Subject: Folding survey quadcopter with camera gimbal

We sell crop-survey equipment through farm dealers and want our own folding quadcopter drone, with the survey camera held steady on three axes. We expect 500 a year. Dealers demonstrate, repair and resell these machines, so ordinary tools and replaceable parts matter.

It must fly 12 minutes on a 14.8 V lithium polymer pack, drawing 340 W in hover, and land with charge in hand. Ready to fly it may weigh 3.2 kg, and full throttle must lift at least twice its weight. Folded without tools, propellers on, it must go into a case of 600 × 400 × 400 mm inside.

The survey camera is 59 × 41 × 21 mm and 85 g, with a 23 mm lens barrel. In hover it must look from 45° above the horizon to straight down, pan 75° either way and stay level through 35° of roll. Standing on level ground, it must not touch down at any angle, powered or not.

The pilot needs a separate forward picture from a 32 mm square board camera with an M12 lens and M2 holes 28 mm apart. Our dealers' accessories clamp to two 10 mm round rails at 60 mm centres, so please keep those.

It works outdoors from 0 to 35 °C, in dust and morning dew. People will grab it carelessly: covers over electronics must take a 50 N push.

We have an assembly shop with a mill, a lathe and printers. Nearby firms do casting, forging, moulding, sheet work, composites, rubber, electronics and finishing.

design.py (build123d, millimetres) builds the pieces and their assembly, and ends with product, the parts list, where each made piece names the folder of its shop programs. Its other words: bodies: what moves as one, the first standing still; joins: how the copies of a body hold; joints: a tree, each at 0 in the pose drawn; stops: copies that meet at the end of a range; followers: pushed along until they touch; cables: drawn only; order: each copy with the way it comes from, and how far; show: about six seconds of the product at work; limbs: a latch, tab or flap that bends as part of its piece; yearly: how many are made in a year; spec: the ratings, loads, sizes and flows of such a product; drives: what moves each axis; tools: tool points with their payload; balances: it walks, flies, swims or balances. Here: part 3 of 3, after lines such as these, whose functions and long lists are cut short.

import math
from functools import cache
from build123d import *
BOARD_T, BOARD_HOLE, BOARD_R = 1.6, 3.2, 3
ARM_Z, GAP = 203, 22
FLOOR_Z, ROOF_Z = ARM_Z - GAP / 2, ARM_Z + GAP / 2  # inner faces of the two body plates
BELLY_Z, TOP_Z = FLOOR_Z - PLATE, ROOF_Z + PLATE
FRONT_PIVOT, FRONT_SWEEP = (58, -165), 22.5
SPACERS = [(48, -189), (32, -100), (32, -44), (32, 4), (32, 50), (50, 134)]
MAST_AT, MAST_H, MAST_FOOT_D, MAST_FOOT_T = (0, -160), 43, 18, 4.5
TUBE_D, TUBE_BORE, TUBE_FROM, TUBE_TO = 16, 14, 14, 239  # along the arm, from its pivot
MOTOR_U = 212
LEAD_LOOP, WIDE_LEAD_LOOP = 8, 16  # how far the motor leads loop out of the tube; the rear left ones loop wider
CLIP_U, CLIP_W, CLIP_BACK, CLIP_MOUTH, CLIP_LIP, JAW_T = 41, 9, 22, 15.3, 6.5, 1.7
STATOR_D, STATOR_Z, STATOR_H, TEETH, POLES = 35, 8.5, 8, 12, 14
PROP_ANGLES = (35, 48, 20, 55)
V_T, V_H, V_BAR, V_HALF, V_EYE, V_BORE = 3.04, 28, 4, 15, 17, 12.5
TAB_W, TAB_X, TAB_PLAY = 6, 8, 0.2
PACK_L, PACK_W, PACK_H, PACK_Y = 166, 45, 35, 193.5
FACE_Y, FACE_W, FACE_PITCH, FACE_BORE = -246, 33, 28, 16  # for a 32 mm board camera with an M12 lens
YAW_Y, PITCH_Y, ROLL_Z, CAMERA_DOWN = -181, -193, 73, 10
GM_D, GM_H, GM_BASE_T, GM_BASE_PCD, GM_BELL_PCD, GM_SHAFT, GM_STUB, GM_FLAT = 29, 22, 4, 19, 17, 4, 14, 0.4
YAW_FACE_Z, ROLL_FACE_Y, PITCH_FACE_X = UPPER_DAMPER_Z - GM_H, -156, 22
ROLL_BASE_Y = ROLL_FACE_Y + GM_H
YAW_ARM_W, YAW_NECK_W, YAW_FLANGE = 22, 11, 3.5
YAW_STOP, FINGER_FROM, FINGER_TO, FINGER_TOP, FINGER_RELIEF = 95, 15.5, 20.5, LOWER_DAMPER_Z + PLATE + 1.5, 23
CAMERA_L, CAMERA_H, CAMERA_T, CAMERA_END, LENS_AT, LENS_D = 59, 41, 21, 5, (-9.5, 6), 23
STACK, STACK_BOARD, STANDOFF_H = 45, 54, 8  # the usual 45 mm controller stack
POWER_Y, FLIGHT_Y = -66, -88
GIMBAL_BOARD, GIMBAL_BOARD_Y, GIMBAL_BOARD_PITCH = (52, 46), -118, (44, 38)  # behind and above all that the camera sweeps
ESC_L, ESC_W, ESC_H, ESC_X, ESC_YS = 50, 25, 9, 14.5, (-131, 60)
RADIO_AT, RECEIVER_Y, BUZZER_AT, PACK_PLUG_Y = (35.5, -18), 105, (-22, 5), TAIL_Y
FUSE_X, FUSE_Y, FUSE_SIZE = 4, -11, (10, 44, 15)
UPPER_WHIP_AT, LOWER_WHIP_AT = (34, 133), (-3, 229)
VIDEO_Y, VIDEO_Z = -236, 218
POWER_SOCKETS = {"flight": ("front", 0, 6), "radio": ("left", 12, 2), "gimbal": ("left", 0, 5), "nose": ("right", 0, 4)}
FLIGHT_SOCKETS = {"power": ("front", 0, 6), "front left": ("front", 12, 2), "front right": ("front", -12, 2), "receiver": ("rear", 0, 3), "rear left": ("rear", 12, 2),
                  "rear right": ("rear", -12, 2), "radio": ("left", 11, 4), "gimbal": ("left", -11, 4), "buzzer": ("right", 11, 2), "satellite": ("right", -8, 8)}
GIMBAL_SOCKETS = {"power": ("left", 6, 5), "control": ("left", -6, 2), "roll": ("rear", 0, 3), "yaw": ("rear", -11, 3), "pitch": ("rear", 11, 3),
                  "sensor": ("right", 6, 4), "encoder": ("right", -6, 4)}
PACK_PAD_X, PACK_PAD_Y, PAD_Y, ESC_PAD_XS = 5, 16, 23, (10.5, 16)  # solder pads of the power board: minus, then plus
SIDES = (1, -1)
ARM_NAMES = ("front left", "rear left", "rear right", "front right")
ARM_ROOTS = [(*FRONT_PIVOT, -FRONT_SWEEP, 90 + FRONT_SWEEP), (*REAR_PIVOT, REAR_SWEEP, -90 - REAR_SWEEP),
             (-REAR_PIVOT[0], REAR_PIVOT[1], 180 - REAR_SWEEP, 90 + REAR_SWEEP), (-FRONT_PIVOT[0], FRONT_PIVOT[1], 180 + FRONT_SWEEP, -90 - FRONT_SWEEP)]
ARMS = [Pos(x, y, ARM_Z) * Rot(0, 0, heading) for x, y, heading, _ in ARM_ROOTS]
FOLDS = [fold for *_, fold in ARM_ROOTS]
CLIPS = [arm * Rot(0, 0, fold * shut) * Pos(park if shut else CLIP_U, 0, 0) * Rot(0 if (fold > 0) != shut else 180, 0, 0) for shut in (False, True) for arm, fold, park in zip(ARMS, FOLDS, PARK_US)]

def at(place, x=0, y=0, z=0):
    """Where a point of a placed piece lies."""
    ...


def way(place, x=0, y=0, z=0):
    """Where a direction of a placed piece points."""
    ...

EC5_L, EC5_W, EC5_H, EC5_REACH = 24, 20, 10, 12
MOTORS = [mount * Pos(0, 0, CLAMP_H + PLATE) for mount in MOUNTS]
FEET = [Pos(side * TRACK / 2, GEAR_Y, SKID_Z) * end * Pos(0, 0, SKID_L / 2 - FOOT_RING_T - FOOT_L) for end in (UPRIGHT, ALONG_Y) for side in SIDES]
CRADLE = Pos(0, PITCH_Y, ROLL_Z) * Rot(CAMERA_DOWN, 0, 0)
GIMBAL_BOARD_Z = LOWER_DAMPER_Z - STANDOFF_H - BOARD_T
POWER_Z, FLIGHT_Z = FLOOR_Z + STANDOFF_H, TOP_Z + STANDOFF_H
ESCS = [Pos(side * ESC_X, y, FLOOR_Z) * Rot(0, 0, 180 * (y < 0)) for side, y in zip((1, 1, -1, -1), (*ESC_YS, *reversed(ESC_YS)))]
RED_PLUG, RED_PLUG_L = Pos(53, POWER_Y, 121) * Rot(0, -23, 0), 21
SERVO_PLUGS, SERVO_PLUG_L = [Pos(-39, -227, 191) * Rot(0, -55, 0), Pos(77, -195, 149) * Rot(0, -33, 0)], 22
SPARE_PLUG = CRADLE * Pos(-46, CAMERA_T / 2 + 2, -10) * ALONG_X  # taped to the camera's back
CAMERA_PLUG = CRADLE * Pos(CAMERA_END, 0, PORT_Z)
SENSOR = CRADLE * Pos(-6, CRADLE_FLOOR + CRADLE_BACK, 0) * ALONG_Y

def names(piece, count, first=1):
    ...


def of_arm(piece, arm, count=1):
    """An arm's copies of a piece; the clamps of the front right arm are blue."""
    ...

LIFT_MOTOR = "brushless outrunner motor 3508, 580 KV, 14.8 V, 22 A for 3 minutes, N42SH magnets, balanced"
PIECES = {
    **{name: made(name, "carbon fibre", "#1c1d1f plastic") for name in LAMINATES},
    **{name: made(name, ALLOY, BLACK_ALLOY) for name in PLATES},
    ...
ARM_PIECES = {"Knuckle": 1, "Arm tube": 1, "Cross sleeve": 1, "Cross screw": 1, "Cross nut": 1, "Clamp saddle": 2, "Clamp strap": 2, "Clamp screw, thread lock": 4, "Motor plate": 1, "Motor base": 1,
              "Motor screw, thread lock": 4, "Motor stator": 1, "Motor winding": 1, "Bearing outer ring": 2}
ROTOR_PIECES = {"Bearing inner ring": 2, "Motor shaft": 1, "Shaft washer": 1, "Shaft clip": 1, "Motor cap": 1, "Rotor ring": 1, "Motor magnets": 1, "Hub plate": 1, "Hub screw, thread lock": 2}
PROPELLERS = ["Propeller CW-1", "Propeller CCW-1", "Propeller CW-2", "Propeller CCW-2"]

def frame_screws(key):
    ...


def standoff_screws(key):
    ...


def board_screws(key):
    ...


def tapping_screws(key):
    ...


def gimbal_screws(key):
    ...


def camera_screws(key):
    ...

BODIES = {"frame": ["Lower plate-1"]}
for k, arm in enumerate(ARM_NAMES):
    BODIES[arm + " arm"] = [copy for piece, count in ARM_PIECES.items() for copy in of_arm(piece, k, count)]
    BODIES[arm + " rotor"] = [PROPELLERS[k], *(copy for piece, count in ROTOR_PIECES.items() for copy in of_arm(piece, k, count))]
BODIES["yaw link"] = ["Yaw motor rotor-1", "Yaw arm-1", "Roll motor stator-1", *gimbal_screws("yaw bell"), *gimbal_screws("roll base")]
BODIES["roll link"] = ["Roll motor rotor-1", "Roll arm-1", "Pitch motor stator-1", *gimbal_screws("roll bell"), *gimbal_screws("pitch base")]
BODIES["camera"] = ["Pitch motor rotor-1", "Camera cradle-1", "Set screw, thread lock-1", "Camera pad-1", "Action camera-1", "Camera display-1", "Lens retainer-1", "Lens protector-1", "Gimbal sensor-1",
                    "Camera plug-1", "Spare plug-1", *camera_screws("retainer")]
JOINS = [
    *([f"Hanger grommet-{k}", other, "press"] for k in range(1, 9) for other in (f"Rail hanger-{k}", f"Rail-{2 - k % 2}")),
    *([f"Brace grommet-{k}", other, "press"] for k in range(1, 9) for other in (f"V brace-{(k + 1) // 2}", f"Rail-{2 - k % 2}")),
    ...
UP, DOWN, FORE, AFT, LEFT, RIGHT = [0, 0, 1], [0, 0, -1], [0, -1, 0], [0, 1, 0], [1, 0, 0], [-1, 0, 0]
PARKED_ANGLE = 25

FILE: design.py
JAW_ROOT, JAW_OPENS = -4, 3.6  # the tube spreads each jaw this far as it passes the barbs; some 55 N draw it out, 11 N at the motor


def propellers_at(headings):
    return {f"{arm} rotor": (heading - angle + 90) % 180 - 90 for arm, heading, angle in zip(ARM_NAMES, headings, PROP_ANGLES)}

IN_LINE = propellers_at([root[2] for root in ARM_ROOTS])
PARKED = propellers_at([-FRONT_SWEEP, -PARKED_ANGLE, PARKED_ANGLE, FRONT_SWEEP])
JAWS = [{"name": f"clip {k} jaw {jaw}", "of": f"Arm clip-{k}", "box": [[-CLIP_W, JAW_ROOT, min(0, side * GAP)], [CLIP_W, CLIP_LIP + 1, max(0, side * GAP)]],
         "at": at(clip, 0, JAW_ROOT, side * math.sqrt(TUBE_D ** 2 / 4 - JAW_ROOT ** 2)), "axis": way(clip, side), "range": [0, JAW_OPENS]} for k, clip in enumerate(CLIPS, 1) for jaw, side in zip("AB", SIDES)]
FRONT_FOLDED = {f"{ARM_NAMES[k]} fold": FOLDS[k] for k in (0, 3)}
JOINTS = [
    *({"name": f"{arm} fold", "type": "hinge", "on": "frame", "moves": f"{arm} arm", "at": at(ARMS[k]), "axis": UP, "range": sorted((0, FOLDS[k])),
       "after": {**IN_LINE, **FRONT_FOLDED} if "rear" in arm else PARKED, "holds_by": [f"Arm clip-{k + 1}", f"Arm tube-{k + 1}"]} for k, arm in enumerate(ARM_NAMES)),
    *({"name": f"{arm} rotor", "type": "hinge", "on": f"{arm} arm", "moves": f"{arm} rotor", "at": at(MOTORS[k]), "axis": UP} for k, arm in enumerate(ARM_NAMES)),
    # the controller pans to 90 degrees either way by the yaw encoder; the finger stops the rest, also with the power off. The three ranges hold together
    {"name": "gimbal yaw", "type": "hinge", "on": "frame", "moves": "yaw link", "at": [0, YAW_Y, YAW_FACE_Z], "axis": UP, "range": [-YAW_STOP, YAW_STOP]},
    {"name": "gimbal roll", "type": "hinge", "on": "yaw link", "moves": "roll link", "at": [0, ROLL_FACE_Y, ROLL_Z], "axis": AFT, "range": [-45, 45]},
    {"name": "gimbal pitch", "type": "hinge", "on": "roll link", "moves": "camera", "at": [PITCH_FACE_X, PITCH_Y, ROLL_Z], "axis": LEFT, "range": [-60 - CAMERA_DOWN, 90 - CAMERA_DOWN]}]


def put(what, source=None, travel=40):
    return {"put": [what] if isinstance(what, str) else what, **({"from": source, "travel": travel} if source else {})}


def group(name, steps, source, travel):
    """Built aside, then put on as one."""
    return [{"group": name, "steps": steps}, put("@" + name, source, travel)]


def hanger_steps(k, source, travel):
    return group(f"hanger {k}", [put(f"Rail hanger-{k}"), put(f"Hanger grommet-{k}", FORE, 12)], source, travel)


def brace_steps(k):
    return [{"put": [f"V brace-{k}"], "path": [[0, SIDES[1 - k % 2] * (V_T + TAB_PLAY), 0], [0, 0, -10 if k < 3 else 10]]}, put(names("Brace grommet", 2, 2 * k - 1), FORE, 8)]


def arm_steps(k):
    """A motor, then its mount, tube and knuckle; the epoxy sets with the pivot square to the motor plate."""
    def one(piece):
        return f"{piece}-{k + 1}"
    motor = [copy for piece, count in (ARM_PIECES | ROTOR_PIECES).items() if PIECES[piece].get("bought") == LIFT_MOTOR for copy in of_arm(piece, k, count)]
    inboard, aside = way(ARMS[k], -1), way(ARMS[k], 0, -1 if FOLDS[k] > 0 else 1)
    return [put(motor), put(one("Motor plate"), DOWN), put(of_arm("Motor screw, thread lock", k, 4), DOWN), put(of_arm("Clamp saddle", k, 2), DOWN), put(one("Arm tube"), DOWN),
            put(of_arm("Clamp strap", k, 2), DOWN), put(of_arm("Clamp screw, thread lock", k, 4), UP), put(one("Arm clip"), inboard), put(one("Knuckle"), inboard),
            put(one("Cross sleeve"), aside), put(one("Cross screw"), aside), put(one("Cross nut"), [-v for v in aside])]


GIMBAL_STEPS = [
    put("Upper damper plate-1"), put(["Yaw motor stator-1", "Yaw motor rotor-1"], DOWN), put(gimbal_screws("yaw base"), UP), put(names("Damper", 4), DOWN, 15),
    *group("gimbal base", [put("Lower damper plate-1"), put(names("Gimbal standoff", 4), UP), put(standoff_screws("posts below"), DOWN),
                           put(names("Board standoff", 4, 9), DOWN), put(board_screws("gimbal"), UP)], DOWN, 50),
    *group("gimbal top", [put("Gimbal plate-1"), *brace_steps(3), *brace_steps(4)], UP, 20), put(standoff_screws("posts above"), UP),
    put("Gimbal board-1", DOWN), put(names("Board nut, thread lock", 4, 9), DOWN), put("Yaw arm-1", DOWN), put(gimbal_screws("yaw bell"), DOWN),
    put(["Roll motor stator-1", "Roll motor rotor-1"], FORE, 8), put(gimbal_screws("roll base"), AFT),
    *group("roll link", [put("Roll arm-1"), put(["Pitch motor stator-1", "Pitch motor rotor-1"], LEFT), put(gimbal_screws("pitch base"), RIGHT)], FORE, 60),
    put(gimbal_screws("roll bell"), FORE), put("Camera cradle-1", RIGHT), put("Set screw, thread lock-1", way(CRADLE, z=-1)), put("Gimbal sensor-1", way(CRADLE, y=1), 8),
    put("Camera pad-1", way(CRADLE, y=-1))]
CAGE_STEPS = [
    put("Cage floor-1"), put(names("Cage post", 4), UP), put(frame_screws("cage below"), DOWN), *brace_steps(1), *brace_steps(2),
    *group("nose camera", [put("Camera plate-1"), put("Nose camera-1", AFT), put(camera_screws("nose"), FORE)], UP, 45),
    put("Video transmitter-1", UP), put("Cage roof-1", UP), put(frame_screws("cage above"), UP)]
GEAR_STEPS = [
    put("Cross brace-1"), put("Brace clip-1", LEFT), put("Brace clip-2", RIGHT), {"put": names("Brace tape", 2), "in_place": "wound"},
    put(names("Skid", 2), FORE, 180), put("Landing arch-1", FORE, 80), put(names("Rail", 2), AFT, 180),
    *(step for k in range(1, 5) for step in hanger_steps(k, *((FORE, 100) if k < 3 else (AFT, 160)))), put("Landing arch-2", AFT, 140),
    *(step for k, foot in enumerate(FEET, 1) for step in group(
        f"foot {k}", [put(f"Foam foot-{k}"), put(f"Foot ring-{2 * k - 1}", way(foot, z=-1)), put(f"Foot ring-{2 * k}", way(foot, z=1))], way(foot, z=1), 70))]
TOP_STEPS = [
    put("Upper plate-1"), put(names("Slot grommet", 2), UP, 8), put([*names("Deck post", 4), "Mast-1", "Upper whip-1", *names("Board standoff", 4, 5)], UP),
    put(frame_screws("deck below") + board_screws("flight") + ["Mast screw, thread lock-1"], DOWN)]
TRAY_STEPS = [
    put("Battery tray-1"), *(step for k in range(5, 9) for step in hanger_steps(k, UP, 30)), put(tapping_screws("tray"), DOWN),
    put("Lower whip-1", DOWN), put(frame_screws("lower whip"), UP), put("Battery mat-1", DOWN)]
ORDER = [
    put("Lower plate-1"), put(names("Body spacer", 2 * len(SPACERS)), UP), put(frame_screws("spacers below"), DOWN), put(names("Arm clip", 4, 5), UP), put(tapping_screws("clips below")[8:], DOWN),
    put(names("Board standoff", 4), UP), put(board_screws("power"), DOWN), put("Power board-1", UP), put(names("Board nut, thread lock", 4), UP),
    *group("undercarriage", GEAR_STEPS, DOWN, 40), put(tapping_screws("hangers"), UP), put([*names("Speed controller", 4), "Downlink radio-1", "Main fuse-1", "Battery socket-1"], UP),
    *(step for k, arm in enumerate(ARM_NAMES) for step in group(arm + " arm", arm_steps(k), UP, 30)), put(tapping_screws("clips below")[:8], DOWN),
    # the power board's leads are plugged in while the body is still open
    *group("upper plate", TOP_STEPS, UP, 40), put(frame_screws("spacers above") + tapping_screws("clips above"), UP),
    put(names("Pivot screw", 4), DOWN), put(names("Pivot nut", 4), UP),
    put("Flight board-1", UP), put(names("Board nut, thread lock", 4, 5), UP), put("Deck-1", UP), put(frame_screws("deck above"), UP),
    put(["Satellite receiver-1", "Control receiver-1", "Buzzer-1"], UP), put("Mast screw, thread lock-2", AFT, 10),
    *group("downlink aerial", [put("Wheel aerial-1"), put("Aerial ring-2", UP), put("Aerial ring-1", UP), put("Downlink elbow-1", UP)], AFT, 8),
    *group("battery tray", TRAY_STEPS, AFT, 100),
    *group("gimbal", GIMBAL_STEPS, FORE, 140), *group("nose cage", CAGE_STEPS, FORE, 60),
    *group("video aerial", [put("Video elbow-1"), put("Cloverleaf aerial-1", DOWN)], LEFT, 20), put(names("Rail cap", 2), FORE), put(names("Rail cap", 2, 3), AFT),
    *group("action camera", [put(["Action camera-1", "Camera display-1"]), put("Camera plug-1", LEFT)], way(CRADLE, y=-1), 40), put("Lens retainer-1", way(CRADLE, y=-1)), put(camera_screws("retainer"), way(CRADLE, y=-1)),
    put("Lens protector-1", way(CRADLE, y=-1)), put("Spare plug-1", way(CRADLE, y=1), 12), put(["Red plug-1", "Servo plug-2"], DOWN), put("Servo plug-1", RIGHT),
    put("Battery-1", DOWN), {"put": names("Black strap", 2) + names("Green strap", 2), "in_place": "wound"}, put("Battery plug-1", AFT, EC5_REACH + 4),
    put(PROPELLERS, UP), put(names("Hub plate", 4), UP), put(names("Hub screw, thread lock", 8), UP)]


# ================================================================ cables
def lead(d, colour, *runs):
    """A cable from the corners of its way, each rounded as far as its legs allow; a run is a body and the corners on it."""
    bodies, points = zip(*[(body, Vector(point)) for body, *run in runs for point in run])
    legs = [b - a for a, b in zip(points, points[1:])]
    turns = [0, *(math.tan(math.radians(a.get_angle(b)) / 2) for a, b in zip(legs, legs[1:])), 0]
    stations = [(bodies[0], points[0], legs[0])]
    for k in range(1, len(legs)):
        radius = min(30, *(legs[n].length / (turns[n] + turns[n + 1] + 1e-9) for n in (k - 1, k)))
        stations += [(bodies[k], points[k] + leg.normalized() * side * radius * turns[k], leg) for side, leg in ((-1, legs[k - 1]), (1, legs[k]))]
    stations.append((bodies[-1], points[-1], legs[-1]))
    stations = [station for station, after in zip(stations, stations[1:]) if (after[1] - station[1]).length > 1] + stations[-1:]
    return {"d": d, "finish": colour + " plastic", "through": [[body, [round(v, 2) for v in point], [round(v, 3) for v in leg.normalized()]] for body, point, leg in stations]}


def ribbon(d, colours, step, *runs):
    """Wires side by side, each a step further than the last."""
    middle = (len(colours) - 1) / 2
    return [lead(d, colour, *[(body, *(Vector(point) + Vector(step) * (k - middle) for point in run)) for body, *run in runs]) for k, colour in enumerate(colours)]


EDGES, SOCKET_Z = {"front": (0, -1), "rear": (0, 1), "left": (1, 0), "right": (-1, 0)}, BOARD_T + 2.1


def socket_spot(size, socket, out=0):
    """Where a socket's mouth lies on its board, or a point so far in front of it."""
    (x, y), place = EDGES[socket[0]], socket[1]
    return x * (size[0] / 2 + out) + abs(y) * place, y * (size[1] / 2 + out) + abs(x) * place


def sockets_of(size, sockets, y, z):
    def mouth(name, out=0, up=0):
        return at(Pos(0, y, z + SOCKET_Z + up), *socket_spot(size, sockets[name], out))
    return mouth


on_power, on_flight = (sockets_of((STACK_BOARD, STACK_BOARD), *board) for board in ((POWER_SOCKETS, POWER_Y, POWER_Z), (FLIGHT_SOCKETS, FLIGHT_Y, FLIGHT_Z)))
on_gimbal = sockets_of(GIMBAL_BOARD, GIMBAL_SOCKETS, GIMBAL_BOARD_Y, GIMBAL_BOARD_Z)
INK, SCARLET, BLUE, WHITE, YELLOW, BROWN, ORANGE = "#141414", "#b8222c", "#2c48a8", "#e4e4e0", "#c8bc2c", "#4a2c1c", "#d8742c"
ESC_Z, OVER_ESC_Z = FLOOR_Z + 3.5, ROOF_Z - 5


def arm_cables(k):
    """Supply and throttle of a speed controller, and its three phases through the knuckle and the tube."""
    name, arm, motor, side, fore = ARM_NAMES[k], ARMS[k], MOTORS[k], 1 if k < 2 else -1, -1 if k in (0, 3) else 1
    fold, (x, y, _) = math.copysign(1, FOLDS[k]), at(ESCS[k])
    inlet, outlet, pad_y = y - fore * ESC_L / 2, y + fore * ESC_L / 2, POWER_Y + fore * PAD_Y
    cables = [lead(2.6, colour, ("frame", (side * pad_x, inlet, ESC_Z), (side * pad_x, inlet - fore * 4, ESC_Z), (side * pad_x, pad_y + fore * 4, POWER_Z - 1.3), (side * pad_x, pad_y, POWER_Z - 1.3)))
              for colour, pad_x in zip((INK, SCARLET), ESC_PAD_XS)]
    rise = [(side * 6, inlet, ESC_Z), (side * 6, inlet + 8, ESC_Z), (side * 6, inlet + 8, OVER_ESC_Z)] if fore < 0 else [(side * 22, inlet, ESC_Z), (side * 22, 22, ESC_Z), (side * 12, 0, OVER_ESC_Z)]
    window = on_flight(name, 16)
    cables.append(lead(1.6, WHITE, ("frame", *rise, (*window[:2], OVER_ESC_Z), window, on_flight(name))))
    for n, (colour, z) in enumerate(((SCARLET, -2.8), (INK, 2.8), (BLUE, 4.8))):
        start, across, tip = x + side * 4 * (n - 1), side * -1, TUBE_TO - MOTOR_U
        sweep = [(start, outlet - 20 + 2 * n, ESC_Z), (side * 32, outlet - 20 + 2 * n, ARM_Z + z), (side * 40, -156, ARM_Z + z)] if fore < 0 else \
            [(start, outlet + 16 - 2 * n, ESC_Z), (side * 45, 104, ARM_Z + z), (side * 76, 104, ARM_Z + z)]
        entry, reach = 2.9 + 2 * n, WIDE_LEAD_LOOP + n if name == "rear left" else LEAD_LOOP
        cables.append(lead(2, colour, ("frame", (start, outlet, ESC_Z), *sweep), (
            name + " arm", at(arm, -2, fold * 7, z), at(arm, 14, 0, z), at(arm, 40, 0, z), at(arm, 100, across * 2.2 * (n - 1), -1), at(arm, TUBE_TO + reach, across * 2.2 * (n - 1), -1),
            at(motor, tip + reach, across * (entry - 0.32 * (tip + reach - 22)), 1.1), at(motor, 12, across * (entry + 3.2), 1.1), at(motor, 12, across * (entry + 3.2), STATOR_Z - 1.2))))
    return cables


def pack_lead(side, colour):
    """From the pack to its plug, and from the socket to the power board; the plus lead goes through the main fuse."""
    x, y, z, top, end = side * PACK_PAD_X, PACK_Y + side * PACK_PAD_X, FLOOR_Z + EC5_H / 2, POWER_Z + BOARD_T + 2.5, -PACK_L / 2
    rise, pad = [(x, PACK_PLUG_Y - EC5_L, z), (x, 108, z), (x, 90, top)], (x, POWER_Y + PACK_PAD_Y, top)
    fuse_in, fuse_out = ((x, FUSE_Y + half * FUSE_SIZE[1] / 2, top) for half in SIDES)
    runs = [[(end, y, 146), (end - 16, y, 146), (end - 16, y, z), (x, y, z), (x, PACK_PLUG_Y + EC5_L - EC5_REACH, z)], *([[*rise, fuse_in], [fuse_out, pad]] if side > 0 else [[*rise, pad]])]
    return [lead(5, colour, ("frame", *run)) for run in runs]


NECK_TIE_X = YAW_NECK_W / 2 + 1


def yaw_loop(side, out=0):
    """From under the gimbal board a lead swings wide of the yaw arm, and comes back to its neck."""
    return [(side * (12 + out), -138, 114), (side * (40 + out), -146, 110), (side * (40 + out), -178 - out, 109)]


def neck_ties(side, out=0):
    return [(side * (NECK_TIE_X + out), -179 - out, 107), (side * (NECK_TIE_X + out), -166, 95 - out)]


# Supply rails
#   14.8 V, 23 A in hover and 88 A at full throttle: pack (145 A), EC5 (120 A), 10 AWG, 100 A fuse, shunts of the power board (100 A), 16 AWG, four 40 A speed controllers.
#     A freshly charged pack could drive 26 A through a motor: the flight board caps the throttle by pack voltage, at 22 A a motor.
#     The fuse is for a short in the harness; a branch has none, since one stopped rotor drops the aircraft.
#     Pulling the EC5 isolates everything. The flight board cuts the throttle on disarm and flies home on loss of link, so there is no stop button.
#     A flight pack has no protection circuit, and nothing cuts a motor in the air: the flight board counts the charge, sounds the buzzer and flies home
#     with 30 % left or at 14.4 V, and lands with 20 % left (3 minutes of hover) or at 14 V.
#     The pack is charged off the aircraft through its balance lead
#   14.8 V auxiliary, fused 3 A on the power board: gimbal board (1.5 A), downlink radio (0.3 A), nose video transmitter and its camera (0.3 A).
#   5 V 1 A, step-down converter of the power board: flight board, and through it satellite receiver, control receiver and buzzer. 3.3 V: a regulator on each of the two logic boards.
# Lift motors: one speed controller each, three 18 AWG phases through the arm; sensorless, no brake. Throttle: one twisted pair each from the flight board.
#   Each lifts 6.7 N at 4000 rpm, 0.15 N m and 9 A in hover, and 16 N at 6200 rpm, 0.35 N m and 21.5 A at full throttle.
# Gimbal motors: one 2.5 A three-phase bridge each on the gimbal board, pulsed down to 12 V at most, one three-core lead each.
#   The sensor on the cradle holds roll and pitch to gravity; the encoder in the yaw motor gives the heading against the nose. Both share one I2C bus.
#   Pan, tilt and roll commands and the aircraft's heading come from the flight board over one serial line.
# Gyro, accelerometer and barometer sit on the flight board; pack voltage and current reach it through the six-core power lead.
CABLES = [
    *pack_lead(1, SCARLET), *pack_lead(-1, INK), *(cable for k in range(4) for cable in arm_cables(k)),
    lead(2.4, INK, ("frame", on_power("flight"), on_power("flight", 37), on_flight("power", 15), on_flight("power"))),
    *ribbon(1.1, (SCARLET, INK), (0, 0, 1.2), ("frame", on_power("radio"), on_power("radio", 12), (39, -44, 200), (39, -36, 200))),
    lead(2, INK, ("frame", on_flight("radio"), on_flight("radio", 18), on_flight("radio", 18, -32), (43, -50, 195.7), (43, -36, 195.7))),
    *ribbon(1.1, (SCARLET, WHITE, INK), (-1.25, 0, 0), ("frame", on_flight("receiver"), on_flight("receiver", 30), (0, 60, 221), (0, RECEIVER_Y - 22, 221))),
    *ribbon(1, (SCARLET, INK), (0.8, 0.8, 0), ("frame", on_flight("buzzer"), on_flight("buzzer", 14), (-41, BUZZER_AT[1], 219), (BUZZER_AT[0] - 5.6, BUZZER_AT[1], 219))),
    lead(2.4, INK, ("frame", on_flight("satellite"), on_flight("satellite", 9), (-30, -150, 227), (-10, -150, 227), (-10, -150, TOP_Z + MAST_H))),
    lead(1.8, INK, ("frame", (13.5, 118, 221), (UPPER_WHIP_AT[0], 118, 221), (UPPER_WHIP_AT[0], UPPER_WHIP_AT[1] - 2.75, 221))),
    lead(1.8, INK, ("frame", (8, RECEIVER_Y + 22, 221), (10, 150, 221), (10, 243, 180), (LOWER_WHIP_AT[0], 246, 159), (LOWER_WHIP_AT[0], LOWER_WHIP_AT[1] + 2.75, 159))),
    # nose video: the camera is fed through a servo plug, the transmitter by a sleeved pair
    *ribbon(1.1, (SCARLET, INK), (0, 0.8, 0.9), ("frame", on_power("nose"), on_power("nose", 12), (-39, -110, 205), (-6, -122, 205), (-4, -202, 202), (-12, -215, 183), (-20, -229, 184),
                                                 at(SERVO_PLUGS[0], z=-8), at(SERVO_PLUGS[0]))),
    *ribbon(1.1, (WHITE, SCARLET, INK), (0, 0.9, 0.8), ("frame", at(SERVO_PLUGS[0], z=SERVO_PLUG_L), at(SERVO_PLUGS[0], z=SERVO_PLUG_L + 7), (-46, -217, 219), (-8, -216, 221), (-8, FACE_Y + 8.2, 221))),
    lead(2.6, INK, ("frame", on_power("nose", 0, -0.6), on_power("nose", 16, -0.6), (-43, -108, 203), (-30, -118, 206), (-30, -185, 203), (-38, -208, 195), (-54, -212, 189), (-63, -210, 204), (-53, -205, 223),
                    (-30, -193, 240), (23.5, -193, 226), (23.5, VIDEO_Y + 25, 218))),
    lead(1.8, YELLOW, ("frame", (4, FACE_Y + 8.75, 228), (4, -226, 228), (9, -226, 217), (17.5, -226, 217))),
    # gimbal supply through the red plug, and its serial line through a servo plug
    lead(3, INK, ("frame", on_power("gimbal"), on_power("gimbal", 15), (40, POWER_Y, 158), at(RED_PLUG, z=RED_PLUG_L + 6), at(RED_PLUG, z=RED_PLUG_L))),
    *ribbon(1.3, (SCARLET, INK), (0, 0, 1.4), ("frame", at(RED_PLUG), at(RED_PLUG, z=-6), (44, -76, 116), (36, -90, 132), (44, -104, 126), on_gimbal("power", 12), on_gimbal("power"))),
    *ribbon(1.1, (BROWN, SCARLET, ORANGE), (1.2, 0, 0), ("frame", on_flight("gimbal"), on_flight("gimbal", 25), (67, -150, 223), (62, -190, 220), (62, -203, 220), (62, -203, 206), (63, -203, 184),
                                                         at(SERVO_PLUGS[1], z=SERVO_PLUG_L + 7), at(SERVO_PLUGS[1], z=SERVO_PLUG_L))),
    lead(1.6, BROWN, ("frame", at(SERVO_PLUGS[1]), at(SERVO_PLUGS[1], z=-8), (72, -178, 143), (48, -160, 160), (44, -145, 140), on_gimbal("control", 16), on_gimbal("control"))),
    # gimbal motors, encoder and sensor; a lead is tied to the yaw arm's neck and spine, and hangs in a service loop before each axis that it crosses,
    # with 15 or more to spare at the ends of the ranges
    lead(1.6, INK, ("frame", on_gimbal("yaw"), on_gimbal("yaw", 10), on_gimbal("yaw", 10, 13), (-5, YAW_Y + 13.6, 139))),
    lead(1.4, INK, ("frame", on_gimbal("encoder"), on_gimbal("encoder", 9), on_gimbal("encoder", 9, 17), (-5, -138, 144.5), (-6, -172, 144.5), (-2.3, YAW_Y + 3, 144.5))),
    lead(1.6, INK, ("frame", on_gimbal("roll"), on_gimbal("roll", 12), on_gimbal("roll", 12, -12), *yaw_loop(1)),
         ("yaw link", *neck_ties(1), (NECK_TIE_X, ROLL_BASE_Y - 2, 95), (NECK_TIE_X, ROLL_BASE_Y - 2, ROLL_Z + 12.9))),
    lead(1.6, INK, ("frame", on_gimbal("pitch"), on_gimbal("pitch", 12), on_gimbal("pitch", 12, -12), *yaw_loop(1, 2)), ("yaw link", *neck_ties(1, 2), (20, -152, 100)),
         ("roll link", (40, -156, 97), (42, -166, 76), (24, -166, ROLL_Z), (24, PITCH_Y + GM_D / 2, ROLL_Z))),
    lead(1.6, INK, ("frame", on_gimbal("sensor"), on_gimbal("sensor", 8), on_gimbal("sensor", 8, -12), *yaw_loop(-1)), ("yaw link", *neck_ties(-1), (-20, -152, 98), (-38, -156, 88)),
         ("camera", at(SENSOR, -32, 8, 14), at(SENSOR, -24, 0, 1.5), at(SENSOR, -8, 0, 1.5))),
    # the action camera's video hangs in a free loop past all three axes; its charging lead ends in a spare plug on its back
    *ribbon(1.1, (YELLOW, SCARLET, INK), (0.9, 0.5, 0.7), ("camera", at(CAMERA_PLUG, 5.5, -4), at(CAMERA_PLUG, 5.5, -12), at(CAMERA_PLUG, 8, -13, 18), at(CAMERA_PLUG, 17, -13, 32)),
            ("frame", (46, -190, 92), (63, -180, 108), (56, -180, 130), (45, -186, 151), (34, -195, 167), (19, -204, 175), (6, -205, 187), (6, -201, 208), (26, -150, 208), (27, -26, 209), (27, -26, FLOOR_Z + 12))),
    *ribbon(1.1, (INK, WHITE, ORANGE), (0, -0.28, 1.58), ("camera", at(CRADLE, -23, CAMERA_T / 2, -10), at(CRADLE, -23, 16, -10),
                                                     at(SPARE_PLUG, z=12), at(SPARE_PLUG, z=7)))]


def spin(turns, stop=None):
    """Neighbouring rotors turn opposite ways."""
    return {joint: 360 * turns * (1 if k % 2 else -1) + (stop[joint] if stop else 0) for k, joint in enumerate(IN_LINE)}


product = {
    "name": "Folding survey quadcopter drone with camera gimbal",
    "yearly": 500,
    "pieces": PIECES, "bodies": BODIES, "joins": JOINS, "joints": JOINTS,
    "stops": [*({"joint": f"{arm} fold", "at": end, "between": [f"Arm tube-{k + 1}", f"Arm clip-{k + first}"]} for k, arm in enumerate(ARM_NAMES) for end, first in ((0, 1), (FOLDS[k], 5))),
              *({"joint": "gimbal yaw", "at": side * YAW_STOP, "between": ["Yaw arm-1", "Lower damper plate-1"]} for side in SIDES)],
    "drives": [*({"joint": f"{arm} rotor", "by": [f"Motor stator-{k + 1}", f"Motor magnets-{k + 1}"], "rated": 0.2, "peak": 0.35, "speed": 6500 * 6} for k, arm in enumerate(ARM_NAMES)),
               *({"joint": f"gimbal {axis.lower()}", "by": [f"{axis} motor stator-1", f"{axis} motor rotor-1"], "rated": 0.04, "peak": 0.06, "speed": 100} for axis in ("Yaw", "Roll", "Pitch"))],
    "tools": [{"on": "Camera cradle-1", "at": at(CRADLE, LENS_AT[0], 0, 0), "payload_kg": 0.085}],
    "limbs": JAWS, "followers": [{"joint": jaw["name"], "between": [jaw["name"], f"Arm tube-{k // 2 % 4 + 1}"], "toward": -1} for k, jaw in enumerate(JAWS)],
    "balances": True,
    "cables": CABLES, "order": ORDER,
    "show": [{"move": spin(2), "seconds": 1},
             {"move": {**spin(6), "gimbal pitch": 80}, "seconds": 1.2, "steady": True},
             {"move": {**spin(10), "gimbal pitch": 25, "gimbal yaw": 60, "gimbal roll": 25}, "seconds": 1.2, "steady": True},
             {"move": {**spin(14), "gimbal yaw": -60, "gimbal roll": -25}, "seconds": 1.2, "steady": True},
             {"move": {**spin(16, PARKED), "gimbal pitch": 0, "gimbal yaw": 0, "gimbal roll": 0}, "seconds": 1},
             {"move": FRONT_FOLDED, "seconds": 0.7}, {"move": spin(16, IN_LINE), "seconds": 0.3},
             {"move": {f"{ARM_NAMES[k]} fold": FOLDS[k] for k in (1, 2)}, "seconds": 0.8}],
    "spec": {"grams": 2500, "volts": 14.8, "watts": 340, "run_hours": 0.2, "use": "outdoor", "rpm": 4000}}
